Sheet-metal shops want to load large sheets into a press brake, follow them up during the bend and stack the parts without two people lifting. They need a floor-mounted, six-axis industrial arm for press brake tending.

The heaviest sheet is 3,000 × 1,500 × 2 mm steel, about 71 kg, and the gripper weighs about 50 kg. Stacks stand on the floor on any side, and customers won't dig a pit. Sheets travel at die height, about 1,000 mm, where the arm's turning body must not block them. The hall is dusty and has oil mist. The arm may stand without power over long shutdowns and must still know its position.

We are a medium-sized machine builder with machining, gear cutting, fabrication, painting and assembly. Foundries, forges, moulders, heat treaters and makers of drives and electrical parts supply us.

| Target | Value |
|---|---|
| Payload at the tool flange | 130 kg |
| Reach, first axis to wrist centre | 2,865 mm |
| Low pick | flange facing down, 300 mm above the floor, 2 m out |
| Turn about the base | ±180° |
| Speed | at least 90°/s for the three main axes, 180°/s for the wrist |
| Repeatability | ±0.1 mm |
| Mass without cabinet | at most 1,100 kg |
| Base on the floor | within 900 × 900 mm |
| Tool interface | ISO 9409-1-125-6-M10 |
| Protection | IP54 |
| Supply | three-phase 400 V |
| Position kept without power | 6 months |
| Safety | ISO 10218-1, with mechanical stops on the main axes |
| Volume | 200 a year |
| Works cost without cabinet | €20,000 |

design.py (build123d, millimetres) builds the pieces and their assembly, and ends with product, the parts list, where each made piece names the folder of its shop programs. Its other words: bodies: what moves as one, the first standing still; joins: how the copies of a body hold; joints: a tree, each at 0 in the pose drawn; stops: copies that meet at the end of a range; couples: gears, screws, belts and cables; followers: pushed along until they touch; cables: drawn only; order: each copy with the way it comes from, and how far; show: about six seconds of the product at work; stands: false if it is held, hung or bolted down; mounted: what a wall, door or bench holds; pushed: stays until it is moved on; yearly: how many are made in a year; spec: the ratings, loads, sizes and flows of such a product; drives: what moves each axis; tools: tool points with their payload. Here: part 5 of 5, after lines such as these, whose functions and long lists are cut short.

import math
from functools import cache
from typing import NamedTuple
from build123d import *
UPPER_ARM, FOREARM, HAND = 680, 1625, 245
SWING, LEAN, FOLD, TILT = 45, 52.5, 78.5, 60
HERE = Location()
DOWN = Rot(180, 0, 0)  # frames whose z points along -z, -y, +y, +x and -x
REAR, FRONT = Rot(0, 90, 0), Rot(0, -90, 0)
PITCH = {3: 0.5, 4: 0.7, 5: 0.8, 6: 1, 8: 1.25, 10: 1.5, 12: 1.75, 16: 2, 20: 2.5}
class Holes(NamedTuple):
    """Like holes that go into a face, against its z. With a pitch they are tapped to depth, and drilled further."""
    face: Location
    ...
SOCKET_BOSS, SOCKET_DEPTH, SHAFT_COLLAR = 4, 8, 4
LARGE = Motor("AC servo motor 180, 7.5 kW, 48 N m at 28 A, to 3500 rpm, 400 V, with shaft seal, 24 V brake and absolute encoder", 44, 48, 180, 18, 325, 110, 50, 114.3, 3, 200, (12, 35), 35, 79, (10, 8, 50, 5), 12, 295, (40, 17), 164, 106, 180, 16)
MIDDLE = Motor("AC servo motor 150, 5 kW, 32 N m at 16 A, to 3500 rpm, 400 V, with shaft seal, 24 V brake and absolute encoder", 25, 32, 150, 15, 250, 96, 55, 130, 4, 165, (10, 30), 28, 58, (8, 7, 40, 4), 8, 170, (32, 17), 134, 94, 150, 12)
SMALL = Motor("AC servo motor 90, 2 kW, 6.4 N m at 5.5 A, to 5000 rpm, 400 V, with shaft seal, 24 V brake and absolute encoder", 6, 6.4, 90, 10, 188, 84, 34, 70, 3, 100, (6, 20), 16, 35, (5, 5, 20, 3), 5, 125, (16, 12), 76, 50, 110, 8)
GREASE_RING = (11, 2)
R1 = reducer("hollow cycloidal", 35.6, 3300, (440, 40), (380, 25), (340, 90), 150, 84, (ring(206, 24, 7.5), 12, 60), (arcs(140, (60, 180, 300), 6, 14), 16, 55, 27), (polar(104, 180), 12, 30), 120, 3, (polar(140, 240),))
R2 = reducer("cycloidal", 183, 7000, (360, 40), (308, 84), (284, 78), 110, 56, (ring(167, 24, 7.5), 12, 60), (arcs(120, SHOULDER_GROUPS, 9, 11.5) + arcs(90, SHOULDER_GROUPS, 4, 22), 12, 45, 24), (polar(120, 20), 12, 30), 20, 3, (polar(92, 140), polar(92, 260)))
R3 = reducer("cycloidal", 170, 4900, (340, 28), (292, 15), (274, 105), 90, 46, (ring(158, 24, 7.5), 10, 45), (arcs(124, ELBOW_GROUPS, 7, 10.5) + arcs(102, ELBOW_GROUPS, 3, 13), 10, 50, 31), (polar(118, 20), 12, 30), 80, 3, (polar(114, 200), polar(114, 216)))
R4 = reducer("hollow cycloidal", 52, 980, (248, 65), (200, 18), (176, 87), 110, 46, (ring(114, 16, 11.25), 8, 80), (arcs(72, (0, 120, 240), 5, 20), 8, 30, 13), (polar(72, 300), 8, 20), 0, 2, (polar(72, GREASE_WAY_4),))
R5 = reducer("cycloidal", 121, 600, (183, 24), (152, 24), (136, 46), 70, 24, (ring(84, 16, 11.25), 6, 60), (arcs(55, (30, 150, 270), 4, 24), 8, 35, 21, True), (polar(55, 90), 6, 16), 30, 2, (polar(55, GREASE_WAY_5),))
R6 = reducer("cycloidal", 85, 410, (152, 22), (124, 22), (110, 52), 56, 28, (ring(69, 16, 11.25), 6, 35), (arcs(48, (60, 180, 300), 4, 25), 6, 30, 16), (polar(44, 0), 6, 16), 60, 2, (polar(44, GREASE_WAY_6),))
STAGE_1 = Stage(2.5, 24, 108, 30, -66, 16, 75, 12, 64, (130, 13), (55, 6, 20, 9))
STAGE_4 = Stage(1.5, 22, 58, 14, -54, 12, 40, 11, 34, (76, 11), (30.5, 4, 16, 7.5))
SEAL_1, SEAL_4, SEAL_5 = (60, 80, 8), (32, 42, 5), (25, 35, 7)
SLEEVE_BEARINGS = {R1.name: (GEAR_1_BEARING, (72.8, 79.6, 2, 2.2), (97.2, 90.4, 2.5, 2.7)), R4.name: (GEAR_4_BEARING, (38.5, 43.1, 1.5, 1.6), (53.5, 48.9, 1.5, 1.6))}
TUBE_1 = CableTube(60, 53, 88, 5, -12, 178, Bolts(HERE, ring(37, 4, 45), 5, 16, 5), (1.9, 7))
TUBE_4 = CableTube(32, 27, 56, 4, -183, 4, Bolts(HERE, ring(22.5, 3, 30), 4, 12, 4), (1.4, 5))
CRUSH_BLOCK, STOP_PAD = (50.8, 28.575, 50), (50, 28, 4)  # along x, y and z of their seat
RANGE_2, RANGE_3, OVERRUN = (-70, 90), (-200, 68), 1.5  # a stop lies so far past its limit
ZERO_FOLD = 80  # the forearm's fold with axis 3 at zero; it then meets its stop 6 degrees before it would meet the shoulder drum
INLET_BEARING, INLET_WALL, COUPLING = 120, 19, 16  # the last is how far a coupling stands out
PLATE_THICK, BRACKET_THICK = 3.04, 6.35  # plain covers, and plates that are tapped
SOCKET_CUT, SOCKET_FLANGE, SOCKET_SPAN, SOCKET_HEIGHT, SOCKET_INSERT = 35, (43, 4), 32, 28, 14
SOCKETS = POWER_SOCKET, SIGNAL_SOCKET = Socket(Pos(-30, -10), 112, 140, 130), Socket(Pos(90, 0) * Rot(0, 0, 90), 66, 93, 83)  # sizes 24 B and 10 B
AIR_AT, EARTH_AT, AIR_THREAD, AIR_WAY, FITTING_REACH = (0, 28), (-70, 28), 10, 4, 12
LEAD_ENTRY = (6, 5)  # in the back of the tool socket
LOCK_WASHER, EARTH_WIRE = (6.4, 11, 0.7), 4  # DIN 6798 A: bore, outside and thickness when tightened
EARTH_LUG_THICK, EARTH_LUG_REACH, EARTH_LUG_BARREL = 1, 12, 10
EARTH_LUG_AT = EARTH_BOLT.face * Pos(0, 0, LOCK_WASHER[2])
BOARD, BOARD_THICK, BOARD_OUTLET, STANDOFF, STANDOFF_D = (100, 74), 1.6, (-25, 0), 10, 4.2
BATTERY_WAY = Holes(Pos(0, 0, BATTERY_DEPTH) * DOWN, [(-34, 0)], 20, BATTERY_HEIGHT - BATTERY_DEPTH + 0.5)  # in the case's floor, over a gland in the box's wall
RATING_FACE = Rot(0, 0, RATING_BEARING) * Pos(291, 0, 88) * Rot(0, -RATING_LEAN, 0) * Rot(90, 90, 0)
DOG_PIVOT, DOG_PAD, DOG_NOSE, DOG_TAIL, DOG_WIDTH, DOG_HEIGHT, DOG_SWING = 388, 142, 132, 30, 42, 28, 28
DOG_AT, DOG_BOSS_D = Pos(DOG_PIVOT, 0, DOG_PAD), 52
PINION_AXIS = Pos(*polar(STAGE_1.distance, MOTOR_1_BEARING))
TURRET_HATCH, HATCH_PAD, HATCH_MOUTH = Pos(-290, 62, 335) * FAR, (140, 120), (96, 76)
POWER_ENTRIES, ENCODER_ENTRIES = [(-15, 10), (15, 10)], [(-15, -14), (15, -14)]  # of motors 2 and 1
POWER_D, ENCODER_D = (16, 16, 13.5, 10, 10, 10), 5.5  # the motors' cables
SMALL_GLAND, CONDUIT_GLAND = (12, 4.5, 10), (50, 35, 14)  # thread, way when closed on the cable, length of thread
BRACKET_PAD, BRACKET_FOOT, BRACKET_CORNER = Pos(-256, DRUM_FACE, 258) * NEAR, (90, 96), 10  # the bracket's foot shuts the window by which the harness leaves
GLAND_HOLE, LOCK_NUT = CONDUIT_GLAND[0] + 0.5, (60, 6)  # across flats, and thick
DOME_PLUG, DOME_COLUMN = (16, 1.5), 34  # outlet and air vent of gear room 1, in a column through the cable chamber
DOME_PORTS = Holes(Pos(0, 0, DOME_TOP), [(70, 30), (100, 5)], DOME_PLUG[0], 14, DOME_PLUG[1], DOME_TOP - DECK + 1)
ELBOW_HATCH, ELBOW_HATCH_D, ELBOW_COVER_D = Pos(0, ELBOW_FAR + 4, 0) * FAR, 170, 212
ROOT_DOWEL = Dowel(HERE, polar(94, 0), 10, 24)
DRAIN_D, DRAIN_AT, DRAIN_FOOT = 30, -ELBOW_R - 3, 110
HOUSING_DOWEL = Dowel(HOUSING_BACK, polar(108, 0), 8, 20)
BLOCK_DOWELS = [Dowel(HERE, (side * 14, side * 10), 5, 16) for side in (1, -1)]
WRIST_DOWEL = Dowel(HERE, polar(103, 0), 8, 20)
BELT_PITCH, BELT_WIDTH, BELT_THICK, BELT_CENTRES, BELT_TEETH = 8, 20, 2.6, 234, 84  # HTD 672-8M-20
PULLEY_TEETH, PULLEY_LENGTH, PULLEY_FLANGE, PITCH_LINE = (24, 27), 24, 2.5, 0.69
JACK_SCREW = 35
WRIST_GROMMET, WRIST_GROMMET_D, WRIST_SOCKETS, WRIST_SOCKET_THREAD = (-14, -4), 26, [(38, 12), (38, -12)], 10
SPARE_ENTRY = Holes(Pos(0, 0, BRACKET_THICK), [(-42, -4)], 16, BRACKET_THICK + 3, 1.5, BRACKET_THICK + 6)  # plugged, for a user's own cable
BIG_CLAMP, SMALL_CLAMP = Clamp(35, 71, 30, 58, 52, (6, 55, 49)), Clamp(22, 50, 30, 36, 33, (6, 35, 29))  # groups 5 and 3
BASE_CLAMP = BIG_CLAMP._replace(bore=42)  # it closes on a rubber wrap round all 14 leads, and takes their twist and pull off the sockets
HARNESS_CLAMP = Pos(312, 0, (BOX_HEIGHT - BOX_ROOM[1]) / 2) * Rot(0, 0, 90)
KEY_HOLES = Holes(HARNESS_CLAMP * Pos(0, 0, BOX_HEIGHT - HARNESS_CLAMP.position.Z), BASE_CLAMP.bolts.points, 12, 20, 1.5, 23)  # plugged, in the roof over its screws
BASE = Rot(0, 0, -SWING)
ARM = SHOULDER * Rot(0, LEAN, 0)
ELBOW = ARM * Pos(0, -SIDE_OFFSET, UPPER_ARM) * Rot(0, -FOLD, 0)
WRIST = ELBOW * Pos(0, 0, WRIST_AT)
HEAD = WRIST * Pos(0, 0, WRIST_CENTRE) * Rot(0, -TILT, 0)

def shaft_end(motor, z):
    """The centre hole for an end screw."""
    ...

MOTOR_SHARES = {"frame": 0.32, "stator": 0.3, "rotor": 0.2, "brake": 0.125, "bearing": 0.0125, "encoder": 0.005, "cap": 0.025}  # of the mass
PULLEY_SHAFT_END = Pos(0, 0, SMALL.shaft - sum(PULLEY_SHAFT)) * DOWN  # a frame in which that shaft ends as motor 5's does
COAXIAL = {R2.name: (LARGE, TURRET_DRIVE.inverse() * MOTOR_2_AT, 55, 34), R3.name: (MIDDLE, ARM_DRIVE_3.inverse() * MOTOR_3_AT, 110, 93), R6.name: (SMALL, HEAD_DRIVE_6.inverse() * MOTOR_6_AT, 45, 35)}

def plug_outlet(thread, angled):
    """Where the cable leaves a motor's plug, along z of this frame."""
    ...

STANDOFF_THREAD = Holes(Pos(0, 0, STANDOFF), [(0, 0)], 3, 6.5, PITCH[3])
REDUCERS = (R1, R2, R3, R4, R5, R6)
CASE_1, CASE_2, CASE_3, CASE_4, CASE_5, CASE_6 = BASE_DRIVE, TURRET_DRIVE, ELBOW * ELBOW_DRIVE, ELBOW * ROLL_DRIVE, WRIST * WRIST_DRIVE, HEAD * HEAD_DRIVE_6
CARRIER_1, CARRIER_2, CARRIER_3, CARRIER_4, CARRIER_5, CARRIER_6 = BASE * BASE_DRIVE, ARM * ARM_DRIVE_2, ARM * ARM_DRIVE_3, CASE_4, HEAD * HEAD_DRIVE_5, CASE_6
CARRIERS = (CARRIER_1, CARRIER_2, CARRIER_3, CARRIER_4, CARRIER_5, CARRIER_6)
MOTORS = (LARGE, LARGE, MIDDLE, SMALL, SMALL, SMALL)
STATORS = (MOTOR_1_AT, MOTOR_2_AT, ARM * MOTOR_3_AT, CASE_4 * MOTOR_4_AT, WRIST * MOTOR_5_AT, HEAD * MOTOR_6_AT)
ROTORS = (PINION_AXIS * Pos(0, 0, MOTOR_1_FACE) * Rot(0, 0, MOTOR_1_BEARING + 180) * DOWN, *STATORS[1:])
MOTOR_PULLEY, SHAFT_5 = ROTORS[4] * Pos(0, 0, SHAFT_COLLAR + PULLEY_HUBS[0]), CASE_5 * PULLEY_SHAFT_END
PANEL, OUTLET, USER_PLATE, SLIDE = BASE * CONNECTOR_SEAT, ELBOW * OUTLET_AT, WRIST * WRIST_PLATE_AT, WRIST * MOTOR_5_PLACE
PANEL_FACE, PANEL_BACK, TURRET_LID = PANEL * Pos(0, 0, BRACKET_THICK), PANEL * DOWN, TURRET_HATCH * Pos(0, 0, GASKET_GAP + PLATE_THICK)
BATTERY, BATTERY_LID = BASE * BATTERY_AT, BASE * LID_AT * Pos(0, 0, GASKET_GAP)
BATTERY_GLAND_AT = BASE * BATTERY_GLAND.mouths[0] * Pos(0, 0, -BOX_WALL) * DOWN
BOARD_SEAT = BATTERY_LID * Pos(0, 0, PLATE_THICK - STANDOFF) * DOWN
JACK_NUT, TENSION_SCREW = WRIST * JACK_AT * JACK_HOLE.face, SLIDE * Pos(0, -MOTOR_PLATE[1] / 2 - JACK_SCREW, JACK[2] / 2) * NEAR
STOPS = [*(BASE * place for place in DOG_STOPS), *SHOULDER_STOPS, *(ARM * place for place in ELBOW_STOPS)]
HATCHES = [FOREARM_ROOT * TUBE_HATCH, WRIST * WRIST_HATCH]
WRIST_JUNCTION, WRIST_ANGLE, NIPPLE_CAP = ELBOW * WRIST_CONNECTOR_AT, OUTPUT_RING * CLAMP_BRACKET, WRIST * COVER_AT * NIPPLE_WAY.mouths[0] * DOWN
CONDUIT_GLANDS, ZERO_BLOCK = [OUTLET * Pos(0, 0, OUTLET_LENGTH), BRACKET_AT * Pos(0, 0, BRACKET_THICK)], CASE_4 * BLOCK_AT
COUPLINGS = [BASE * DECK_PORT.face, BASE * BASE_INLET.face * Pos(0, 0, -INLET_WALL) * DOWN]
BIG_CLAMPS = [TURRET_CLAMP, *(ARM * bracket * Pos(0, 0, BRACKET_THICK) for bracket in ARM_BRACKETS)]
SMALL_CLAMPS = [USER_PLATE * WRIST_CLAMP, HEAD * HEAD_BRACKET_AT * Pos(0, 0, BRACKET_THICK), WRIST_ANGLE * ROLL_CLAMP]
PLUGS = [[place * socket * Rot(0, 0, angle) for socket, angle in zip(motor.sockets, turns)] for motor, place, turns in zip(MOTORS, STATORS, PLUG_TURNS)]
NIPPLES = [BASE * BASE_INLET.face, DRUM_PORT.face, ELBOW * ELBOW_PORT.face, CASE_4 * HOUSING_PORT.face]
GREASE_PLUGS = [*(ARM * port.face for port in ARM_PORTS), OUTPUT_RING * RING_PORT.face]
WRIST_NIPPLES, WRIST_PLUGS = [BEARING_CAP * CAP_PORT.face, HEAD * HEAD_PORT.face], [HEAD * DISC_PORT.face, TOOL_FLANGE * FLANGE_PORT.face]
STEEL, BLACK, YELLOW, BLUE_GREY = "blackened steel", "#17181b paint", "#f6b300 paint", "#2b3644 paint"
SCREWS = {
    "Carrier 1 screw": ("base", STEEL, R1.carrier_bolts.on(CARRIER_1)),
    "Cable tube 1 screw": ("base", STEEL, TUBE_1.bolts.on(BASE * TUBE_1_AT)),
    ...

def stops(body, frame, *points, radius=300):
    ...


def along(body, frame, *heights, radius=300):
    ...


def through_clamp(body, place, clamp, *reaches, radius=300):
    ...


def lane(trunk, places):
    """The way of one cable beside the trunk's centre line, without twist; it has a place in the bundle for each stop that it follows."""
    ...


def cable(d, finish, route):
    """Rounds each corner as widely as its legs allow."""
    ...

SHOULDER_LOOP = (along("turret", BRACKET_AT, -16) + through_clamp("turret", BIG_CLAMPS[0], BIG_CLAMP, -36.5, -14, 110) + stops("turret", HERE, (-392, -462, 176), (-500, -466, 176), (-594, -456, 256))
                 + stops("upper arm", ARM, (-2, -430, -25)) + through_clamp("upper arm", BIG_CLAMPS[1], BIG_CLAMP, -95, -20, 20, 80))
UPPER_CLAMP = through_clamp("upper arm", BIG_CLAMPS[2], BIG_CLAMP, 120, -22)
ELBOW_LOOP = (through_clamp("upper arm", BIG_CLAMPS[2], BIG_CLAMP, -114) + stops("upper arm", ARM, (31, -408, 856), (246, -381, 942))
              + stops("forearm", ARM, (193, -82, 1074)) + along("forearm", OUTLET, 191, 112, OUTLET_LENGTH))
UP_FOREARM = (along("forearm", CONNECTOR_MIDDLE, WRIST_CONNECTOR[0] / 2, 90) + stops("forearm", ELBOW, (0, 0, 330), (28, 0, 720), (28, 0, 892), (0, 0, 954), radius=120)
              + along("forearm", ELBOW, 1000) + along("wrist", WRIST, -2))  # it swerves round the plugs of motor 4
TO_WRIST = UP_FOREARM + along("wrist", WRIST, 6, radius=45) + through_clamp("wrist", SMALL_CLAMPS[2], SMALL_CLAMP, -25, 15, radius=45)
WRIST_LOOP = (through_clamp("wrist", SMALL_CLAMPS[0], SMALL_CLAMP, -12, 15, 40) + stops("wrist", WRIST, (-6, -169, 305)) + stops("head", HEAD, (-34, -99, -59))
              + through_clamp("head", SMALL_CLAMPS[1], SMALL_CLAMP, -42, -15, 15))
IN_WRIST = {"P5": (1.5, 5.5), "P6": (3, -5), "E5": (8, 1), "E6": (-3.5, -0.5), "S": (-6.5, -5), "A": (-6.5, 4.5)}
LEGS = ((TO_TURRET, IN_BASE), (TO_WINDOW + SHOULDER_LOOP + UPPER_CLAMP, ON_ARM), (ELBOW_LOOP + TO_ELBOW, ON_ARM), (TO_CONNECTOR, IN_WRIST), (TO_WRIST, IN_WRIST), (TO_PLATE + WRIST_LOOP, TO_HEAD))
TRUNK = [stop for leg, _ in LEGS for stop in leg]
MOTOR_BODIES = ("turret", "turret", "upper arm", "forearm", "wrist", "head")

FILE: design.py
def from_panel(place, depth=SOCKET_INSERT, straight=20):
    return along("base", PANEL_FACE * place * DOWN, depth, depth + straight)


def lead(name, d, finish, start, legs, own):
    """From the connector plate along so many legs of the bundle, and then its own way; the wrist connector parts it."""
    route = start + lane(TRUNK, [places[name] for leg, places in LEGS[:legs] for _ in leg]) + own
    parted = len(start) + TRUNK.index(TO_WRIST[0])
    return [cable(d, finish, length) for length in ((route[:parted], route[parted:]) if name in IN_WRIST else (route,))]


def to_plug(axis, k, reach):
    """Into the power plug (0) or the encoder plug (1) of an axis's motor."""
    return along(MOTOR_BODIES[axis - 1], PLUGS[axis - 1][k] * plug_outlet(MOTORS[axis - 1].threads[k], axis > 2), reach, 0)


def through_entry(place, reach=60):
    return along("turret", TURRET_LID * Pos(*place), -96, -20, 20, reach)


# For each axis: where its cable leaves the socket, how many legs of the bundle it follows, and its own way from there
POWER_CABLES = (
    ((43, 0), 1, through_entry(POWER_ENTRIES[1], 170) + stops("turret", HERE, (-110, 400, 430)) + to_plug(1, 0, 60)),
    ((17, 0), 1, through_entry(POWER_ENTRIES[0], 110) + to_plug(2, 0, 60)),
    ((30, -10), 2, stops("upper arm", ARM, (133, -393, 634)) + to_plug(3, 0, 85)),
    ((4, 10), 3, stops("forearm", ELBOW, (36, -36, 186), (24, -34, 330), (10, -40, 740)) + to_plug(4, 0, 50)),
    ((-8, 10), 5, stops("wrist", WRIST, (-7, 2, 101), (60, -25, 102)) + to_plug(5, 0, 36)),
    ((-4, -2), 6, stops("head", HEAD, (-3, -103, 124), (-62, -80, 124), (-66, -50, 60)) + to_plug(6, 0, 30)))
ENCODER_CABLES = (
    ((20, 8), 1, through_entry(ENCODER_ENTRIES[1]) + stops("turret", HERE, (-150, 300, 420), (-10, 350, 600), (-10, 350, 790), (-85, 330, 790)) + to_plug(1, 1, 75)),
    ((12, 8), 1, through_entry(ENCODER_ENTRIES[0]) + to_plug(2, 1, 170)),
    ((-20, 8), 2, stops("upper arm", ARM, (128, -404, 605)) + to_plug(3, 1, 70)),
    ((-12, 8), 3, stops("forearm", ELBOW, (40, -14, 190), (24, 30, 330), (20, 36, 600)) + to_plug(4, 1, 40)),
    ((4, 8), 5, stops("wrist", WRIST, (-12, 0, 85), (-45, -35, 105)) + to_plug(5, 1, 30)),
    ((-4, 8), 6, stops("head", HEAD, (3, -103, 130), (-70, -86, 130), (-72, -56, 50)) + to_plug(6, 1, 40)))
# It lies in a loop beside the cells, so that the lid can be drawn out.
BATTERY_LEAD = (along("base", BOARD_SEAT * Pos(*BOARD_OUTLET), BOARD_THICK)
                + stops("base", BATTERY, (*BOARD_OUTLET, 30), (-21, 30, 28), (-49, 30, 20), (-49, -34, 30), (-21, -34, 30), (-21, -15, 30), (*BATTERY_WAY.points[0], 30)) + along("base", BATTERY_GLAND_AT, 15, 34))
GREASE_LINE = along("base", COUPLINGS[0], COUPLING, 36) + stops("base", BASE * Rot(0, 0, INLET_BEARING), (200, 0, 19)) + along("base", COUPLINGS[1], 42, COUPLING)
ORANGE, GREEN, WRAP = "#d9661c plastic", "#1f3a2c plastic", "#b9bdc4 paint"


def to_user_socket(k, into=0):
    return stops("wrist", WRIST, (-14, 0, 90)) + along("wrist", USER_PLATE * Pos(*WRIST_SOCKETS[k], BRACKET_THICK - FITTING_REACH), -40, into)


# Rails, all from the controller's cabinet, which is left out with its breakers and fuses:
#   Motors: six servo drives on a 560 V link from three-phase 400 V, through the base socket. Axes 1 and 2 take 28 A, and 70 A
#     for seconds (4 x 4 mm2), axis 3 16 A and 40 A (4 x 2.5 mm2), axes 4 to 6 5.5 A and 14 A (4 x 1 mm2), each in its power cable.
#     The socket has three modules of 2 x 70 A, one of 3 x 40 A and two of 6 x 16 A; contacts and plugs are rated for the peak.
#     At the axes' top speeds the windings make 365 V at most, of the 396 V that the link gives; there, full torque is short-time duty.
#     The drives of axes 1, 5 and 6 limit the peak to what the reducer bears.
#   Earth: a core to each motor's frame, and a wire to the connector plate; the base has a terminal for a lead of its own.
#   Brakes: 24 V, 5 A in all, from each drive's brake output, through the signal socket, on a screened pair in that power cable.
#   Encoders: 5 V, 0.15 A each, and a serial pair to each drive's feedback input, through the signal socket and the encoder cables.
#   Encoder memory: 3.6 V, 0.3 mA each, from the battery board to the signal socket, and on a third pair in each encoder cable.
#   Tool: 24 V, 2 A and six signals from the controller's I/O to the tool socket; air at 6 bar to the coupling beside it.
#   The stop buttons are on the cabinet and the pendant: their two channels, which the cell's gate opens too, take the torque
#     off all drives and drop the brakes.
CABLES = [
    *(length for axis, (pin, legs, own) in enumerate(POWER_CABLES, 1) for length in lead(f"P{axis}", POWER_D[axis - 1], ORANGE if axis < 3 else "black rubber", from_panel(POWER_SOCKET.at * Pos(*pin)), legs, own)),
    *(length for axis, (pin, legs, own) in enumerate(ENCODER_CABLES, 1) for length in lead(f"E{axis}", ENCODER_D, GREEN, from_panel(SIGNAL_SOCKET.at * Pos(*pin)), legs, own)),
    *lead("S", 5.5, "black rubber", from_panel(SIGNAL_SOCKET.at * Pos(0, 0)), 5, to_user_socket(1, LEAD_ENTRY[1] - 0.5)),
    *lead("A", 6, "blue plastic", from_panel(Pos(*AIR_AT), FITTING_REACH), 5, to_user_socket(0)),
    cable(SMALL_GLAND[1], "black rubber", BATTERY_LEAD + from_panel(SIGNAL_SOCKET.at * Pos(14, -8))[::-1]),
    cable(EARTH_WIRE, "#8fae22 plastic", along("base", PANEL * EARTH_LUG_AT * Pos(-EARTH_LUG_REACH, 0), EARTH_LUG_THICK + 1, 34) + from_panel(POWER_SOCKET.at * Pos(-48, 0), straight=26)[::-1]),
    cable(6, "white plastic", GREASE_LINE),
    cable(BASE_CLAMP.bore, "black rubber", through_clamp("base", BASE * HARNESS_CLAMP, BASE_CLAMP, -18, 18)),
    cable(SMALL_CLAMP.bore, "black rubber", through_clamp("wrist", SMALL_CLAMPS[2], SMALL_CLAMP, -16, 16)),
    cable(BASE_CLAMP.bore, "black plastic", along("base", HERE, 70) + along("turret", HERE, 274)),
    cable(SMALL_CLAMP.bore, "black plastic", UP_FOREARM),
    cable(BIG_CLAMP.bore, WRAP, SHOULDER_LOOP + UPPER_CLAMP + ELBOW_LOOP),
    cable(SMALL_CLAMP.bore, WRAP, WRIST_LOOP),
]


# ================================================================ the product
def point(frame, x=0, y=0, z=0):
    return [round(v, 3) for v in (frame * Pos(x, y, z)).position]


def way(frame):
    return [round(v, 6) for v in Axis(frame).direction]


def copies(name, count=1, first=1):
    return [f"{name}-{k}" for k in range(first, first + count)]


def each(*names):
    return [f"{name}-1" for name in names]


def screw_copies(name):
    return copies(name, sum(len(bolts.points) for bolts in SCREWS[name][2:]))


def tapped(*patterns):
    return [{"male": False, "d": holes.d, "pitch": holes.pitch, "from": point(mouth), "to": point(mouth, z=-holes.depth)} for holes in patterns for mouth in holes.mouths]


def stud(d, pitch, length, top=0):
    return [{"male": True, "d": d, "pitch": pitch, "from": [0, 0, top], "to": [0, 0, -length]}]


def made(name, material, finish):
    return {name: {"folder": name.lower().replace(" ", "_"), "material": material, "finish": finish}}


def bought(name, article, material, finish, grams, threads=None):
    return {name: {"bought": article, "material": material, "finish": finish, "grams": round(grams, 1), **({"threads": threads} if threads else {})}}


# Forearm tube, wrist body and wrist head come from the foundry solution treated and aged to T6.
IRON, CAST_ALUMINIUM, ALUMINIUM, GEAR_STEEL, SHEET, NITRILE, ACETAL = "ductile iron", "aluminium A356", "aluminium 6061-T6", "case-hardening steel 16MnCr5", "mild steel S235", "rubber NBR", "acetal (POM)"
MOTOR_SIZES = {LARGE.name: "Large", MIDDLE.name: "Middle", SMALL.name: "Small"}
MOTOR_LOOKS = {"frame": ("aluminium", BLACK), "stator": ("copper", "copper"), "rotor": ("steel", "steel"), "brake": ("steel", STEEL), "bearing": ("steel", "steel"), "encoder": ("FR4", "green plastic"), "cap": ("aluminium", BLACK)}


def motor_pieces(motor):
    sockets = [Holes(socket, [(0, 0)], d, SOCKET_DEPTH + 2, 1) for socket, d in zip(motor.sockets, motor.threads)]
    threads = {"frame": tapped(sockets[0]), "cap": tapped(sockets[1]), "rotor": tapped(shaft_end(motor, motor.shaft))}
    pieces = {}
    for part, share in MOTOR_SHARES.items():
        pieces |= bought(f"{MOTOR_SIZES[motor.name]} motor {part}", motor.name, *MOTOR_LOOKS[part], 1000 * motor.kg * share, threads.get(part))
    return pieces


REDUCER_GRAMS = {
    "case": (22500, 17000, 10000, 11000, 2650, 1750), "carrier": (39000, 39000, 25000, 9000, 3700, 2500), "input gear": (2500, 1400, 1600, 750, 260, 220), "disc": (7100, 7200, 4900, 1750, 680, 460),
    "crank": (1380, 1580, 1130, 320, 130, 80), "main bearing": (3300, 3100, 2100, 820, 320, 220), "seal": (150, 80, 55, 50, 26, 18)}
SLEEVE_BEARING_GRAMS = {"inner ring": {1: 52, 4: 12}, "sleeve snap ring": {1: 12, 4: 3}, "outer ring": {1: 98, 4: 21}, "carrier snap ring": {1: 19, 4: 4}}


def reducer_pieces(axis):
    unit, stage = REDUCERS[axis - 1], {1: STAGE_1, 4: STAGE_4}.get(axis)
    threads = {"carrier": tapped(unit.carrier_bolts.tapped)}
    if stage:
        threads["input gear"] = tapped(stage.bolts.on(Pos(0, 0, stage.at)).tapped_through(stage.sleeve_flange[1])._replace(depth=stage.sleeve_flange[1]))
    if unit is R5:
        threads["input gear"] = tapped(shaft_end(SMALL, SMALL.shaft)._replace(face=PULLEY_SHAFT_END * Pos(0, 0, SMALL.shaft)))
    pieces = {}
    for part, grams in REDUCER_GRAMS.items():
        finish = {"case": YELLOW if axis in (3, 4, 6) else "steel", "seal": "black rubber"}.get(part, "steel")
        pieces |= bought(f"Reducer {axis} {part}", unit.name, NITRILE if part == "seal" else "hardened steel", finish, grams[axis - 1], threads.get(part))
    for part, grams in SLEEVE_BEARING_GRAMS.items() if stage else ():
        pieces |= bought(f"Reducer {axis} {part}", unit.name, "spring steel" if "snap" in part else "bearing steel 100Cr6", "steel", grams[axis])
    for name, d in zip(("Case", "Carrier"), unit.o_rings):
        pieces[f"{name} {axis} O-ring"] = {"bought": f"ORING {d}x{unit.cord}"}
    return pieces | {f"Carrier {axis} dowel": {"bought": f"ISO2338 {unit.dowel.d}x{unit.dowel.length}"}}


def screw_piece(bolts, finish):
    if not bolts.washer:
        return {"bought": f"ISO4762 M{bolts.size}x{bolts.length}", "finish": finish}
    return {"bought": f"socket screw with captive hardened washer ISO 10644 M{bolts.size} x {bolts.length}, class 10.9", "material": "alloy steel 42CrMo4", "finish": finish, "threads": stud(bolts.size, PITCH[bolts.size], bolts.shank)}


def bearing_pieces(name, number, grams):
    return {key: value for ring_, share in (("inner", 0.35), ("outer", 0.65)) for key, value in bought(f"{name} {ring_} ring", f"ball bearing {number}", "bearing steel 100Cr6", "steel", grams * share).items()}


def of_motor(axis, *parts):
    motor = MOTORS[axis - 1]
    return [f"{MOTOR_SIZES[motor.name]} {part}-{MOTORS[:axis].count(motor)}" for part in parts]


def motor_case(axis):
    """The copies of an axis's motor that stand still."""
    motor = MOTORS[axis - 1]
    return of_motor(axis, "motor stator", "motor frame", "motor brake", "motor encoder", "motor cap") + copies(f"{MOTOR_SIZES[motor.name]} motor bearing", 2, 2 * MOTORS[:axis].count(motor) - 1)


def rotor(axis):
    return of_motor(axis, "motor rotor", "key")


def plugs(axis):
    return of_motor(axis, "power plug", "encoder plug")


MOTOR_O_RINGS = {1: "Large motor O-ring-1", 2: "Large motor O-ring-2", 3: "Middle motor O-ring-1", 4: "Small motor O-ring-1", 6: "Small motor O-ring-2"}


def motor_fixed(axis):
    return motor_case(axis) + plugs(axis) + ([MOTOR_O_RINGS[axis]] if axis in MOTOR_O_RINGS else [])


def case(axis):
    return each(f"Reducer {axis} case", f"Reducer {axis} seal") + copies(f"Reducer {axis} main bearing", 2) + each(f"Case {axis} O-ring")


def carrier(axis):
    bearing = each(f"Reducer {axis} outer ring", f"Reducer {axis} carrier snap ring") if REDUCERS[axis - 1].name in SLEEVE_BEARINGS else []
    return each(f"Reducer {axis} carrier") + copies(f"Reducer {axis} disc", 2) + copies(f"Reducer {axis} crank", 3) + bearing + each(f"Carrier {axis} O-ring", f"Carrier {axis} dowel")


def input_gear(axis):
    return f"Reducer {axis} input gear-1"


def input_parts(axis):
    """The input gear, and in a hollow reducer what turns with it."""
    return [input_gear(axis)] + (each(f"Reducer {axis} inner ring", f"Reducer {axis} sleeve snap ring") if REDUCERS[axis - 1].name in SLEEVE_BEARINGS else [])


BODIES = {
    "base": each("Base"),
    "turret": each("Turret", "Turret cover", "Turret gasket", "Cable entry frame", "Turret cable bracket", "Window gasket", "Gland nut", "Large cable clamp", "Axis 1 bell mouth", "Cable tube 1 seal", "Gear 1 bearing outer ring", "Pinion bearing outer ring")
    + case(1) + case(2) + motor_fixed(1) + motor_fixed(2) + copies("Dome plug", 2) + copies("Grease nipple", 1, 2) + ["Conduit gland-2"] + copies("Crush block", 2, 3) + copies("Stop pad", 2, 3),
    "upper arm": each("Upper arm") + carrier(2) + carrier(3) + motor_fixed(3) + copies("Arm cable bracket", 2) + copies("Large cable clamp", 2, 2) + copies("Grease plug", 4) + copies("Grease way O-ring", 4, 2)
    + copies("Crush block", 2, 5) + copies("Stop pad", 2, 5),
    "forearm": each("Elbow housing", "Elbow cover", "Elbow gasket", "Drain plug", "Cable outlet", "Conduit gland", "Forearm tube", "Forearm cover", "Forearm gasket", "Forearm root dowel", "Roll gear housing", "Gear housing dowel", "Roll zero block")
    + each("Cable tube 4 seal", "Gear 4 bearing outer ring", "Axis 4 bell mouth", "Wrist connector") + case(3) + case(4) + motor_fixed(4) + copies("Grease nipple", 2, 3) + copies("Zero block dowel", 2),
    "wrist": each("Wrist body", "Roll output ring", "Wrist dowel", "Axis 4 cable tube", "Cable tube 4 O-ring", "Roll clamp bracket", "Axis 5 bearing cap", "Pulley shaft seal", "Pulley circlip", "Motor plate", "Belt jack", "Tension screw", "Tension nut")
    + each("Toothed belt", "Belt cover", "Nipple cap", "Wrist plate", "Wrist grommet", "Blanking plug", "Air outlet", "Tool socket", "Small cable clamp", "Wrist grease nipple") + carrier(4) + case(5) + motor_fixed(5)
    + copies("Pulley bearing outer ring", 2) + copies("Motor plate washer", 4) + ["Forearm cover-2", "Forearm gasket-2", "Small cable clamp-3", "Grease plug-5", "Grease way O-ring-6"],
    "head": each("Wrist head", "Head cover", "Head cable bracket", "Wrist grease plug") + carrier(5) + case(6) + motor_fixed(6) + ["Small cable clamp-2", "Wrist grease nipple-2", "Grease way O-ring-7"],
    "flange": each("Tool flange") + carrier(6) + ["Wrist grease plug-2", "Grease way O-ring-8"],
    "stop dog": each("Stop dog"),
    "centre gear 1": each("Axis 1 centre gear", "Gear 1 bearing inner ring") + input_parts(1),
    "rotor 1": rotor(1) + each("Axis 1 pinion", "Pinion bearing inner ring", "Pinion circlip", "Large end washer"),
    "rotor 2": rotor(2) + [input_gear(2)],
    "rotor 3": rotor(3) + [input_gear(3)],
    "centre gear 4": each("Axis 4 centre gear", "Gear 4 bearing inner ring") + input_parts(4),
    "rotor 4": rotor(4) + each("Axis 4 pinion", "Small end washer"),
    "pulley 5": each("Reducer pulley") + [input_gear(5), "Small key-4", "Small end washer-3"] + copies("Pulley bearing inner ring", 2),
    "rotor 5": rotor(5) + ["Motor pulley-1", "Small end washer-2"],
    "rotor 6": rotor(6) + [input_gear(6)],
}


def hinge(name, on, moves, frame, travel=None):
    return {"name": name, "type": "hinge", "on": on, "moves": moves, "at": point(frame), "axis": way(frame), **({"range": list(travel)} if travel else {})}


def about(low, high, pose):
    return low - pose, high - pose


def reduces(follows, axis, ratio):
    output = f"Reducer {axis} {'case' if axis == 3 else 'carrier'}-1"
    return {"follows": follows, "drive": f"axis {axis}", "ratio": ratio, "between": [input_gear(axis), output], "unit": True}


PAYLOAD, EFFICIENCY, OVERLOAD = 130, 0.8, 2.5
RATIOS = (R1.ratio * STAGE_1.ratio, R2.ratio, R3.ratio, R4.ratio * STAGE_4.ratio, R5.ratio * PULLEY_TEETH[1] / PULLEY_TEETH[0], R6.ratio)
SPEEDS = (112, 106, 106, 204, 198, 212)


def drive(axis):
    """Rated: what the motor gives through the gearing, or what the reducer bears if that is less."""
    rated = round(min(MOTORS[axis - 1].newton_metres * RATIOS[axis - 1] * EFFICIENCY, REDUCERS[axis - 1].newton_metres), -1)
    return {"joint": f"axis {axis}", "by": [motor_case(axis)[0], rotor(axis)[0]], "rated": rated, "peak": OVERLOAD * rated, "speed": SPEEDS[axis - 1], "brake": True}


def put(names, frame=None, travel=0):
    """A step of assembly: the copies come in from along the frame's z."""
    return {"put": [names] if isinstance(names, str) else list(names), **({"from": way(frame), "travel": travel} if frame else {})}


def drive_in(*names, at_once=8):
    """Screws go in a few at a time."""
    steps = []
    for name in names:
        left = iter(screw_copies(name))
        for bolts in SCREWS[name][2:]:
            group = [next(left) for _ in bolts.points]
            steps += [put(group[k:k + at_once], bolts.face, bolts.length + 10) for k in range(0, len(group), at_once)]
    return steps


def fit(group, steps, frame, travel):
    """Builds a group on the bench, and brings it in."""
    return [{"group": group, "steps": steps}, put(f"@{group}", frame, travel)]


def ready_motor(axis):
    steps = [put(motor_case(axis) + rotor(axis)[:1]), put(rotor(axis)[1], ROTORS[axis - 1] * REAR, 20)]
    if axis in MOTOR_O_RINGS:
        steps += [put(MOTOR_O_RINGS[axis], STATORS[axis - 1], 100)]
    if REDUCERS[axis - 1].name in COAXIAL:
        steps += [put(input_gear(axis), STATORS[axis - 1], 100), *drive_in(f"Input gear {axis} screw")]
    return steps


def ready_reducer(axis):
    unit, frame = REDUCERS[axis - 1], CARRIERS[axis - 1]
    return [put(case(axis)[:-1] + carrier(axis)[:-2] + ([] if unit.name in COAXIAL else input_parts(axis))), put(case(axis)[-1], frame * DOWN, unit.pilot + 80), put(carrier(axis)[-2], frame, 20), put(carrier(axis)[-1], frame, 30)]


def plug_in(axis):
    return [put(name, STATORS[axis - 1] * REAR, 20) for name in plugs(axis)]


def rings(name, k=1):
    return [f"{name} inner ring-{k}", f"{name} outer ring-{k}"]


def screw_in(name, frames):
    return [put(f"{name}-{k}", frame, 25) for k, frame in enumerate(frames, 1)]


def fit_stops(screw, first):
    """Each block, its two screws, and its pad."""
    steps = []
    for k, place in enumerate(STOPS[first - 1:first + 1]):
        steps += [put(f"Crush block-{first + k}", place, 20), put(copies(screw, 2, 2 * k + 1), place, 64), put(f"Stop pad-{first + k}", place, 10)]
    return steps


# Every screw goes in with medium thread locker, and fittings, plugs and the covers that have no gasket with sealant.
# Screws that are listed in a link's colour are sprayed with it after assembly
# Base and turret are joined upside down in a turn-over fixture, so that the screws of carrier 1 are driven from above.
# The harness is made up in two lengths that meet at the wrist connector. Each lead has its motor's plug on and is threaded by its
# other end, whose crimped contacts then clip into the connector; entry frame, conduit fittings and clamps are split and close round it.
# It is drawn in before the covers are closed, and the reducers are filled with grease last
ORDER = [
    put("Base-1"),
    *fit("cable tube 1", [put("Axis 1 cable tube-1"), put("Cable tube 1 O-ring-1", DOWN, 20)], HERE, 80), *drive_in("Cable tube 1 screw"),
    put("Battery gland-1", BATTERY_GLAND_AT, 20), *screw_in("Grease line coupling", COUPLINGS),
    {"put": ["Base cable clamp-1"], "path": [[0, 0, 5], [130 * k for k in way(PANEL)]]}, put(screw_copies("Base clamp screw"), HERE, 120), put(copies("Key hole plug", 2), HERE, 20),
    *fit_stops("Base pad screw", 1), put("Grease way O-ring-1", HERE, 70),
    *fit("turret", [
        put("Turret-1"), put("Axis 1 bell mouth-1", DOWN, 140), put("Cable tube 1 seal-1", DOWN, 140),
        *fit("reducer 1", [*ready_reducer(1), put("Axis 1 centre gear-1", HERE, 60), *drive_in("Centre gear 1 screw"), put(rings("Gear 1 bearing"), HERE, 30)], DOWN, 140),
        *drive_in("Case 1 screw")], HERE, 240),
    *drive_in("Carrier 1 screw"),
    *fit_stops("Turret pad screw", 3),
    *fit("reducer 2", ready_reducer(2), CASE_2, 200), *drive_in("Case 2 screw"),
    *fit("motor 2", ready_motor(2), STATORS[1] * DOWN, 150), *drive_in("Motor 2 screw"),
    *fit("turret bracket", [put("Turret cable bracket-1"), put("Conduit gland-2", BRACKET_PAD, 20), put("Gland nut-1", BRACKET_PAD * DOWN, 20), put("Window gasket-1", BRACKET_PAD * DOWN, 20)], BRACKET_PAD, 60),
    *drive_in("Turret bracket screw"),
    *fit("upper arm", [put("Upper arm-1"), put(copies("Grease way O-ring", 4, 2), CARRIER_2 * DOWN, 100), *fit_stops("Arm pad screw", 5)], CARRIER_2, 200), *drive_in("Carrier 2 screw"),
    *fit("elbow", [put("Elbow housing-1"), *fit("reducer 3", ready_reducer(3), CASE_3, 60), *drive_in("Case 3 screw")], CASE_3 * DOWN, 140), *drive_in("Carrier 3 screw"),
    *fit("motor 1", [
        *ready_motor(1), *fit("pinion 1", [put("Axis 1 pinion-1"), put(rings("Pinion bearing"), HERE, 110), put("Pinion circlip-1", HERE, 90)], DOWN, 100),
        put("Large end washer-1", DOWN, 80), *drive_in("Pinion 1 screw")], HERE, 400),
    *drive_in("Motor 1 screw"),
    *fit("motor 3", ready_motor(3), STATORS[2] * DOWN, 180), *drive_in("Motor 3 screw"),
    put("Forearm root dowel-1", ELBOW, 30), put("Forearm tube-1", ELBOW, 40), *drive_in("Forearm root screw"), put("Gear housing dowel-1", ELBOW, 30),
    *fit("roll drive", [
        put("Roll gear housing-1"), put("Cable tube 4 seal-1", ELBOW, 90),
        put("Axis 4 bell mouth-1", ELBOW * DOWN, 20), *drive_in("Bell mouth screw"),
        *fit("motor 4", [*ready_motor(4), put("Axis 4 pinion-1", ELBOW, 50), put("Small end washer-1", ELBOW, 20), *drive_in("Pinion 4 screw")], ELBOW * DOWN, 70),
        *drive_in("Motor 4 screw"), *plug_in(4),
        *fit("reducer 4", [*ready_reducer(4), put("Axis 4 centre gear-1", ELBOW * DOWN, 30), *drive_in("Centre gear 4 screw"), put(rings("Gear 4 bearing"), ELBOW * DOWN, 20)], ELBOW, 90),
        *drive_in("Case 4 screw"),
        *fit("output ring", [put("Roll output ring-1"), put("Grease way O-ring-6", ELBOW * DOWN, 20)], ELBOW, 30), *drive_in("Carrier 4 screw"),
        *fit("cable tube 4", [put("Axis 4 cable tube-1"), put("Cable tube 4 O-ring-1", ELBOW * DOWN, 190)], ELBOW, 200), *drive_in("Cable tube 4 screw"), put("Wrist dowel-1", ELBOW, 30),
        put("Roll clamp bracket-1", ELBOW, 30), *drive_in("Roll bracket screw"), put("Small cable clamp-3", SMALL_CLAMPS[2], 25), *drive_in("Roll clamp screw")], ELBOW, 260),
    *drive_in("Gear housing screw", at_once=2),
    put("Wrist body-1", ELBOW, 90), *drive_in("Wrist screw"),
    *fit("reducer 5", ready_reducer(5), SLIDE, 100),
    *fit("bearing cap", [put("Axis 5 bearing cap-1"), put("Pulley shaft seal-1", SLIDE, 50), put(rings("Pulley bearing", 1), SLIDE, 40), put(rings("Pulley bearing", 2), SLIDE, 30), put("Pulley circlip-1", SLIDE, 20)], SLIDE, 100),
    *drive_in("Case 5 screw"),
    {"put": ["Small key-4"], "path": [[4 * k for k in way(SHAFT_5 * REAR)], [40 * k for k in way(SHAFT_5)]]},
    put("Reducer pulley-1", SLIDE, 50), put("Small end washer-3", SLIDE, 20), *drive_in("Reducer pulley screw"),
    *fit("motor 5", [*ready_motor(5), put("Motor plate-1", SLIDE, 50), *drive_in("Motor 5 screw"), put("Motor pulley-1", SLIDE, 50), put("Small end washer-2", SLIDE, 20), *drive_in("Motor pulley screw")], SLIDE, 260),
    put(copies("Motor plate washer", 4), SLIDE, 50), *drive_in("Motor plate screw"), *plug_in(5),

    *fit("belt jack", [put("Belt jack-1"), *fit("tension screw", [put("Tension screw-1"), put("Tension nut-1", JACK_NUT * DOWN, 35)], JACK_NUT, 30)], SLIDE, 50), *drive_in("Belt jack screw"),
    {"put": ["Toothed belt-1"], "in_place": "wound"},  # it is endless, and is worked onto the pulleys while the motor plate is slid in
    *fit("head", [put("Wrist head-1"), put("Grease way O-ring-7", CASE_5 * DOWN, 20)], CASE_5, 200), *drive_in("Carrier 5 screw"), put("Head cover-1", CASE_5, 8), *drive_in("Head cover screw"),
    *fit("reducer 6", ready_reducer(6), HEAD, 100), *drive_in("Case 6 screw"),
    *fit("motor 6", ready_motor(6), HEAD * DOWN, 90), *drive_in("Motor 6 screw"),
    *fit("tool flange", [put("Tool flange-1"), put("Grease way O-ring-8", HEAD * DOWN, 20)], HEAD, 30), *drive_in("Carrier 6 screw"),
    *screw_in("Grease nipple", NIPPLES), *screw_in("Grease plug", GREASE_PLUGS), *screw_in("Dome plug", DOME_PORTS.mouths), *screw_in("Wrist grease nipple", WRIST_NIPPLES), *screw_in("Wrist grease plug", WRIST_PLUGS),
    put("Belt cover-1", SLIDE, 90), *drive_in("Belt cover screw"), put("Nipple cap-1", SLIDE, 25),
    put(copies("Zero block dowel", 2), ZERO_BLOCK, 20), put("Roll zero block-1", ZERO_BLOCK, 30), *drive_in("Zero block screw"),
    *plug_in(1), *plug_in(2), *plug_in(3), *plug_in(6),
    *fit("connector plate", [
        put("Connector plate-1"), put(each("Base socket", "Signal socket"), PANEL, 30), *drive_in("Socket screw"), put("Air inlet-1", PANEL, 25),
        put("Earth washer-1", PANEL_BACK, 20), put("Earth lug-1", PANEL_BACK, 20), *drive_in("Earth screw"), put("Connector gasket-1", PANEL_BACK, 40)], PANEL, 80),
    *drive_in("Connector plate screw"),
    put("Battery gasket-1", BATTERY_LID, 30), put("Battery case-1", BATTERY_LID, 30), *drive_in("Battery case screw"), put("Battery gasket-2", BATTERY_LID, 30),
    *fit("battery lid", [put("Battery lid-1"), put(copies("Standoff", 4), BATTERY_LID, 20), put("Battery board-1", BOARD_SEAT, 20), *drive_in("Board screw")], BATTERY_LID, 50), *drive_in("Battery lid screw"),
    put("Earth washer-2", HERE, 20), *drive_in("Bonding screw"),
    put("Turret gasket-1", TURRET_HATCH, 30), put("Turret cover-1", TURRET_HATCH, 30), *drive_in("Turret cover screw"), put("Cable entry frame-1", TURRET_HATCH, 20), *drive_in("Entry frame screw"),
    *[put(f"Arm cable bracket-{k}", CARRIER_2, 30) for k in (1, 2)], *drive_in("Arm bracket screw"), *screw_in("Large cable clamp", BIG_CLAMPS), *drive_in("Turret clamp screw", "Arm clamp screw"),
    put("Cable outlet-1", OUTLET, 30), *drive_in("Outlet screw"), put("Conduit gland-1", OUTLET, 30),
    put("Wrist connector-1", WRIST_JUNCTION, 160), *drive_in("Wrist connector screw"),
    put("Elbow gasket-1", ELBOW * ELBOW_HATCH, 30), put("Elbow cover-1", ELBOW * ELBOW_HATCH, 30), *drive_in("Elbow cover screw"), put("Drain plug-1", ELBOW * DOWN, 25),
    *screw_in("Forearm gasket", HATCHES), *screw_in("Forearm cover", HATCHES), *drive_in("Forearm cover screw", "Wrist cover screw"),
    *fit("wrist plate", [put("Wrist plate-1"), put("Wrist grommet-1", USER_PLATE, 20), put(each("Air outlet", "Tool socket", "Blanking plug"), USER_PLATE, 25)], USER_PLATE, 30), *drive_in("Wrist plate screw"),
    put("Head cable bracket-1", CASE_5, 30), *drive_in("Head bracket screw"), *screw_in("Small cable clamp", SMALL_CLAMPS[:2]), *drive_in("Wrist clamp screw", "Head clamp screw"),
    put("Stop dog-1", HERE, 40), put("Dog circlip-1", HERE, 20),
    put("Rating plate-1", BASE * RATING_FACE, 8), *drive_in("Rating plate screw"),
]

PIECES = (
    made("Base", IRON, BLUE_GREY) | made("Turret", IRON, YELLOW) | made("Upper arm", IRON, YELLOW) | made("Elbow housing", IRON, YELLOW)
    | made("Forearm tube", CAST_ALUMINIUM, YELLOW) | made("Wrist body", CAST_ALUMINIUM, YELLOW) | made("Belt cover", CAST_ALUMINIUM, YELLOW) | made("Wrist head", CAST_ALUMINIUM, YELLOW)
    | made("Roll gear housing", ALUMINIUM, YELLOW) | made("Roll output ring", ALUMINIUM, YELLOW) | made("Cable outlet", ALUMINIUM, YELLOW) | made("Tool flange", "alloy steel 42CrMo4", STEEL)
    | made("Axis 1 pinion", GEAR_STEEL, "steel") | made("Axis 1 centre gear", GEAR_STEEL, "steel") | made("Axis 4 pinion", GEAR_STEEL, "steel") | made("Axis 4 centre gear", GEAR_STEEL, "steel")
    | made("Axis 1 cable tube", "steel C45", "steel") | made("Axis 4 cable tube", "steel C45", "steel") | made("Large end washer", "steel C45", "steel") | made("Small end washer", "steel C45", "steel")
    | made("Axis 5 bearing cap", ALUMINIUM, "aluminium") | made("Motor pulley", ALUMINIUM, "aluminium") | made("Reducer pulley", ALUMINIUM, "aluminium")
    | made("Motor plate", SHEET, "zinc steel") | made("Belt jack", SHEET, "zinc steel") | made("Roll zero block", SHEET, STEEL) | made("Stop dog", "alloy steel 42CrMo4", STEEL)
    | made("Connector plate", SHEET, BLUE_GREY) | made("Turret cover", SHEET, YELLOW) | made("Elbow cover", SHEET, YELLOW) | made("Forearm cover", SHEET, YELLOW) | made("Wrist plate", SHEET, BLACK) | made("Head cover", SHEET, BLACK)
    | made("Turret cable bracket", SHEET, BLACK) | made("Arm cable bracket", SHEET, BLACK) | made("Head cable bracket", SHEET, BLACK) | made("Rating plate", "aluminium 5052-H32", "aluminium")
    | made("Roll clamp bracket", SHEET, "zinc steel") | made("Crush block", "aluminium 1050-H14", "aluminium") | made("Axis 1 bell mouth", ACETAL, "white plastic") | made("Axis 4 bell mouth", ACETAL, "white plastic")
    | made("Connector gasket", NITRILE, "black rubber") | made("Turret gasket", NITRILE, "black rubber") | made("Elbow gasket", NITRILE, "black rubber") | made("Forearm gasket", NITRILE, "black rubber")
    | made("Window gasket", NITRILE, "black rubber")
    | made("Battery case", ALUMINIUM, BLUE_GREY) | made("Battery lid", SHEET, BLUE_GREY) | made("Battery gasket", NITRILE, "black rubber") | made("Battery board", "FR4", "green plastic")
    | motor_pieces(LARGE) | motor_pieces(MIDDLE) | motor_pieces(SMALL)
    | reducer_pieces(1) | reducer_pieces(2) | reducer_pieces(3) | reducer_pieces(4) | reducer_pieces(5) | reducer_pieces(6)
    | bearing_pieces("Gear 1 bearing", "6815-2RS", 150) | bearing_pieces("Pinion bearing", "6010-2RS", 260) | bearing_pieces("Gear 4 bearing", 6808, 33) | bearing_pieces("Pulley bearing", "6203-2RS", 65)
    | {f"{name} circlip": {"bought": f"circlip {article}", "material": "spring steel", "finish": STEEL, "flexible": True} for name, article in (("Pinion", "DIN 471 50 x 2"), ("Pulley", "DIN 472 40 x 1.75"), ("Dog", "DIN 471 40 x 1.75"))}
    | {f"{MOTOR_SIZES[motor.name]} key": {"bought": "parallel key DIN 6885 A {} x {} x {}".format(*motor.key), "material": "steel C45", "finish": "steel"} for motor in MOTORS}
    | {f"{MOTOR_SIZES[motor.name]} motor O-ring": {"bought": f"ORING {motor.o_ring}x2"} for motor in MOTORS}
    | {f"{name} dowel": {"bought": f"ISO2338 {dowel.d}x{dowel.length}"} for name, dowel in (("Forearm root", ROOT_DOWEL), ("Gear housing", HOUSING_DOWEL), ("Wrist", WRIST_DOWEL), ("Zero block", BLOCK_DOWELS[0]))}
    | {name: screw_piece(bolts, finish) for name, (_, finish, bolts, *_) in SCREWS.items()}
    | {"Motor plate washer": {"bought": "ISO7089 M6"}, "Tension screw": {"bought": f"ISO4017 M5x{JACK_SCREW}"}, "Tension nut": {"bought": "ISO4032 M5"}}
    | {f"{name} O-ring": {"bought": "ORING {:g}x{:g}".format(*size)} for name, size in (("Cable tube 1", TUBE_1.o_ring), ("Cable tube 4", TUBE_4.o_ring), ("Grease way", GREASE_RING))}
    | bought("Standoff", f"blind self-clinching standoff M3 x {STANDOFF}", "steel", "zinc steel", 1, tapped(STANDOFF_THREAD))
    | bought("Earth washer", f"serrated lock washer DIN 6798 A {LOCK_WASHER[0]}", "spring steel", "zinc steel", 0.4)
    | bought("Earth lug", "angled crimp ring lug M6, for a 6 mm2 earth wire", "copper", "nickel", 2.5)
    | bought("Cable tube 1 seal", "radial shaft seal {} x {} x {}".format(*SEAL_1), NITRILE, "black rubber", 28)
    | bought("Cable tube 4 seal", "radial shaft seal {} x {} x {}".format(*SEAL_4), NITRILE, "black rubber", 6)
    | bought("Pulley shaft seal", "radial shaft seal {} x {} x {}".format(*SEAL_5), "rubber FKM", "black rubber", 5)
    | bought("Toothed belt", f"toothed belt HTD {BELT_TEETH * BELT_PITCH}-8M-{BELT_WIDTH}", "rubber CR", "black rubber", 75)
    | bought("Large power plug", "keyed circular plug M40, 8 poles, 75 A, 630 V", "zinc", BLACK, 420, stud(LARGE.threads[0], 1, SOCKET_DEPTH))
    | bought("Large encoder plug", "keyed circular plug M17, 12 poles", "zinc", BLACK, 55, stud(LARGE.threads[1], 1, SOCKET_DEPTH))
    | bought("Middle power plug", "keyed angled circular plug M32, 8 poles, 46 A, 630 V", "zinc", "nickel", 240, stud(MIDDLE.threads[0], 1, SOCKET_DEPTH))
    | bought("Middle encoder plug", "keyed angled circular plug M17, 12 poles", "zinc", "nickel", 50, stud(MIDDLE.threads[1], 1, SOCKET_DEPTH))
    | bought("Small power plug", "keyed angled circular plug M16, 7 poles, 16 A, 630 V", "zinc", "nickel", 45, stud(SMALL.threads[0], 1, SOCKET_DEPTH))
    | bought("Small encoder plug", "keyed angled circular plug M12, 8 poles", "zinc", "nickel", 22, stud(SMALL.threads[1], 1, SOCKET_DEPTH))
    | bought("Base socket", "heavy-duty bulkhead socket, size 24 B, with crimp modules 6 x 70 A, 3 x 40 A and 12 x 16 A", "aluminium", "grey paint", 380)
    | bought("Signal socket", "heavy-duty bulkhead socket, size 10 B, with crimp modules 12 x 10 A and 50 x 4 A", "aluminium", "grey paint", 170)
    | bought("Wrist connector", "keyed modular connector pair with crimp contacts: 12 x 16 A, 20 x 4 A and one air way", "PA6-GF30", "black plastic", 120)
    | bought("Air inlet", "bulkhead air coupling M10 x 1, for 6 mm hose", "brass", "nickel", 24, stud(AIR_THREAD, 1, FITTING_REACH))
    | bought("Air outlet", "bulkhead air coupling M10 x 1, for 6 mm hose", "brass", "nickel", 24, stud(WRIST_SOCKET_THREAD, 1, FITTING_REACH))
    | bought("Tool socket", "keyed panel socket M10 x 1, 8 poles", "brass", "nickel", 18, stud(WRIST_SOCKET_THREAD, 1, FITTING_REACH))
    | bought("Cable entry frame", f"split cable entry frame, IP54, with inserts 2 x {POWER_D[0]} and 2 x {ENCODER_D}", "PA6", "black plastic", 90)
    | bought("Battery gland", "cable gland M12 x 1.5", "PA6", "black plastic", 4, stud(SMALL_GLAND[0], 1.5, SMALL_GLAND[2]))
    | bought("Conduit gland", "split conduit fitting M50 x 1.5, IP65, with its sealing washer", "PA6", "black plastic", 70, stud(CONDUIT_GLAND[0], 1.5, CONDUIT_GLAND[2]))
    | bought("Gland nut", "split lock nut M50 x 1.5", "PA6", "black plastic", 12, tapped(Holes(Pos(0, 0, LOCK_NUT[1]), [(0, 0)], CONDUIT_GLAND[0], LOCK_NUT[1], 1.5)))
    | bought("Wrist grommet", f"membrane grommet for a {WRIST_GROMMET_D} mm hole, IP65, pierced for leads of {POWER_D[5]} and {ENCODER_D} mm", "rubber CR", "black rubber", 5)
    | bought("Blanking plug", "blanking plug M16 x 1.5", "PA6", "black plastic", 2, stud(SPARE_ENTRY.d, SPARE_ENTRY.pitch, 8))
    | bought("Drain plug", f"drain plug for a {DRAIN_D} mm hole", NITRILE, "black rubber", 14)
    | bought("Nipple cap", f"blanking plug for a {DRAIN_D} mm hole", NITRILE, "black rubber", 14)
    | bought("Base cable clamp", f"tube clamp DIN 3015-1, bore {BASE_CLAMP.bore}", "PA6", "black plastic", 60)
    | bought("Large cable clamp", f"tube clamp DIN 3015-1, bore {BIG_CLAMP.bore}", "PA6", "black plastic", 70)
    | bought("Small cable clamp", f"tube clamp DIN 3015-1, bore {SMALL_CLAMP.bore}", "PA6", "black plastic", 35)
    | bought("Stop pad", "self-adhesive polyurethane pad {} x {} x {}, 90 Shore A".format(*STOP_PAD), "TPU", "black rubber", 7)
    | bought("Key hole plug", "screw plug DIN 906 M12 x 1.5", "steel", BLUE_GREY, 6, stud(KEY_HOLES.d, KEY_HOLES.pitch, 8.6, 1))
    | bought("Grease nipple", "grease nipple DIN 71412 A M10 x 1", "steel", "zinc steel", 8, stud(10, 1, 7, 1))
    | bought("Grease plug", "screw plug DIN 906 M10 x 1", "steel", "zinc steel", 4, stud(10, 1, 7, 1))
    | bought("Dome plug", "screw plug DIN 909 M{} x {}".format(*DOME_PLUG), "steel", YELLOW, 30, stud(*DOME_PLUG, 8, 2))
    | bought("Grease line coupling", "high-pressure push-in coupling M10 x 1, for 6 mm grease line", "brass", "nickel", 14, stud(10, 1, 7, 3))
    | bought("Wrist grease nipple", "grease nipple DIN 71412 A M6 x 1", "steel", "zinc steel", 3, stud(6, 1, 3.8, 1))
    | bought("Wrist grease plug", "screw plug DIN 906 M6 x 1", "steel", "zinc steel", 1, stud(6, 1, 3.8, 1))
)

product = {
    "name": "Six-axis press brake arm, 130 kg, 2865 mm",
    "yearly": 200,
    "pieces": PIECES,
    "bodies": {body: names + [copy for name, (owner, *_) in SCREWS.items() if owner == body for copy in screw_copies(name)] for body, names in BODIES.items()},
    # Dowels (m6 in H7) and bearing rings are only light presses, and blind holes and shoulders keep them in
    "joins": [[f"{piece}-{k}", f"{into}-1", "press"] for piece, into, count in (
        *((f"Carrier {axis} dowel", f"Reducer {axis} carrier", 1) for axis in range(1, 7)),
        ("Forearm root dowel", "Elbow housing", 1), ("Gear housing dowel", "Forearm tube", 1), ("Wrist dowel", "Roll output ring", 1), ("Zero block dowel", "Roll gear housing", 2),
        ("Gear 1 bearing inner ring", "Axis 1 centre gear", 1), ("Pinion bearing inner ring", "Axis 1 pinion", 1), ("Gear 4 bearing inner ring", "Axis 4 centre gear", 1),
        ("Pulley bearing outer ring", "Axis 5 bearing cap", 2), ("Pulley shaft seal", "Axis 5 bearing cap", 1), ("Cable tube 1 seal", "Turret", 1), ("Cable tube 4 seal", "Roll gear housing", 1),
        ("Standoff", "Battery lid", 4),  # clinched: the sheet flows into a groove under its flush head
        ("Drain plug", "Elbow housing", 1), ("Nipple cap", "Belt cover", 1))  # rubber, 1 mm over their holes when free
        for k in range(1, count + 1)] + [[f"Stop pad-{k}", f"Crush block-{k}", "glue"] for k in range(1, len(STOPS) + 1)],
    # The controller keeps these ranges, and the forearm off the base and the floor. Past them, axis 1 has its dog, and axes 2 and 3 a stop each way.
    "joints": [
        hinge("axis 1", "base", "turret", HERE, about(-180, 180, SWING)),
        hinge("axis 2", "turret", "upper arm", CASE_2, about(*RANGE_2, -LEAN)),
        hinge("axis 3", "upper arm", "forearm", CASE_3, about(*RANGE_3, FOLD - ZERO_FOLD)),
        hinge("axis 4", "forearm", "wrist", CASE_4, (-200, 200)),
        hinge("axis 5", "wrist", "head", CASE_5, about(-125, 125, TILT)),
        hinge("axis 6", "head", "flange", CASE_6, (-360, 360)),
        hinge("stop dog", "base", "stop dog", BASE * DOG_AT, (-DOG_SWING, DOG_SWING)),
        hinge("centre gear 1", "turret", "centre gear 1", HERE),
        hinge("rotor 1", "turret", "rotor 1", PINION_AXIS),
        hinge("rotor 2", "turret", "rotor 2", CASE_2),
        hinge("rotor 3", "upper arm", "rotor 3", CASE_3),
        hinge("centre gear 4", "forearm", "centre gear 4", CASE_4),
        hinge("rotor 4", "forearm", "rotor 4", ROTORS[3]),
        hinge("pulley 5", "wrist", "pulley 5", CASE_5),
        hinge("rotor 5", "wrist", "rotor 5", ROTORS[4] * DOWN),
        hinge("rotor 6", "head", "rotor 6", CASE_6),
    ],
    "couples": [
        reduces("centre gear 1", 1, -R1.ratio),
        {"follows": "rotor 1", "drive": "centre gear 1", "ratio": -STAGE_1.ratio, "between": each("Axis 1 pinion", "Axis 1 centre gear")},
        reduces("rotor 2", 2, R2.ratio),
        reduces("rotor 3", 3, -R3.ratio),
        reduces("centre gear 4", 4, R4.ratio),
        {"follows": "rotor 4", "drive": "centre gear 4", "ratio": -STAGE_4.ratio, "between": each("Axis 4 pinion", "Axis 4 centre gear")},
        reduces("pulley 5", 5, R5.ratio),
        {"follows": "rotor 5", "drive": "pulley 5", "between": each("Motor pulley", "Reducer pulley"), "belt": "Toothed belt-1"},
        reduces("rotor 6", 6, R6.ratio),
    ],
    "followers": [{"joint": "stop dog", "between": each("Stop dog", "Turret"), "pushed": True}],
    "stops": [{"joint": "stop dog", "at": way_ * DOG_SWING, "between": ["Stop dog-1", f"Stop pad-{k}"]} for k, way_ in ((1, -1), (2, 1))],
    "drives": [drive(axis) for axis in range(1, 7)],
    "tools": [{"on": "Tool flange-1", "at": point(HEAD, z=HAND), "payload_kg": PAYLOAD}],
    "cables": CABLES,
    "order": ORDER,
    "show": [
        {"move": {"axis 1": -50, "axis 2": 75, "axis 3": 10, "axis 5": 5}, "seconds": 1.8},
        {"move": {"axis 1": 20, "axis 2": 45, "axis 3": 35, "axis 5": 11, "axis 6": 180}, "seconds": 1.4},
        {"move": {"axis 1": 60, "axis 2": 60, "axis 3": 30, "axis 4": 180, "axis 5": -124}, "seconds": 1.4},
        {"move": {"axis 2": 70, "axis 3": -5, "axis 5": -130}, "seconds": 0.8},
        {"move": {f"axis {axis}": 0 for axis in range(1, 7)}, "seconds": 1.6},
    ],
    "stands": False,
    "mounted": ["Base-1"],
    "spec": {"grams": 950000, "volts": 400, "ip": 54, "mates": [["Tool flange-1", "PCD 125"]],
             "loads": [{"on": "Tool flange-1", "newtons": round(9.81 * PAYLOAD), "way": [0, 0, -1], "at": point(HEAD, z=HAND)}]},
}
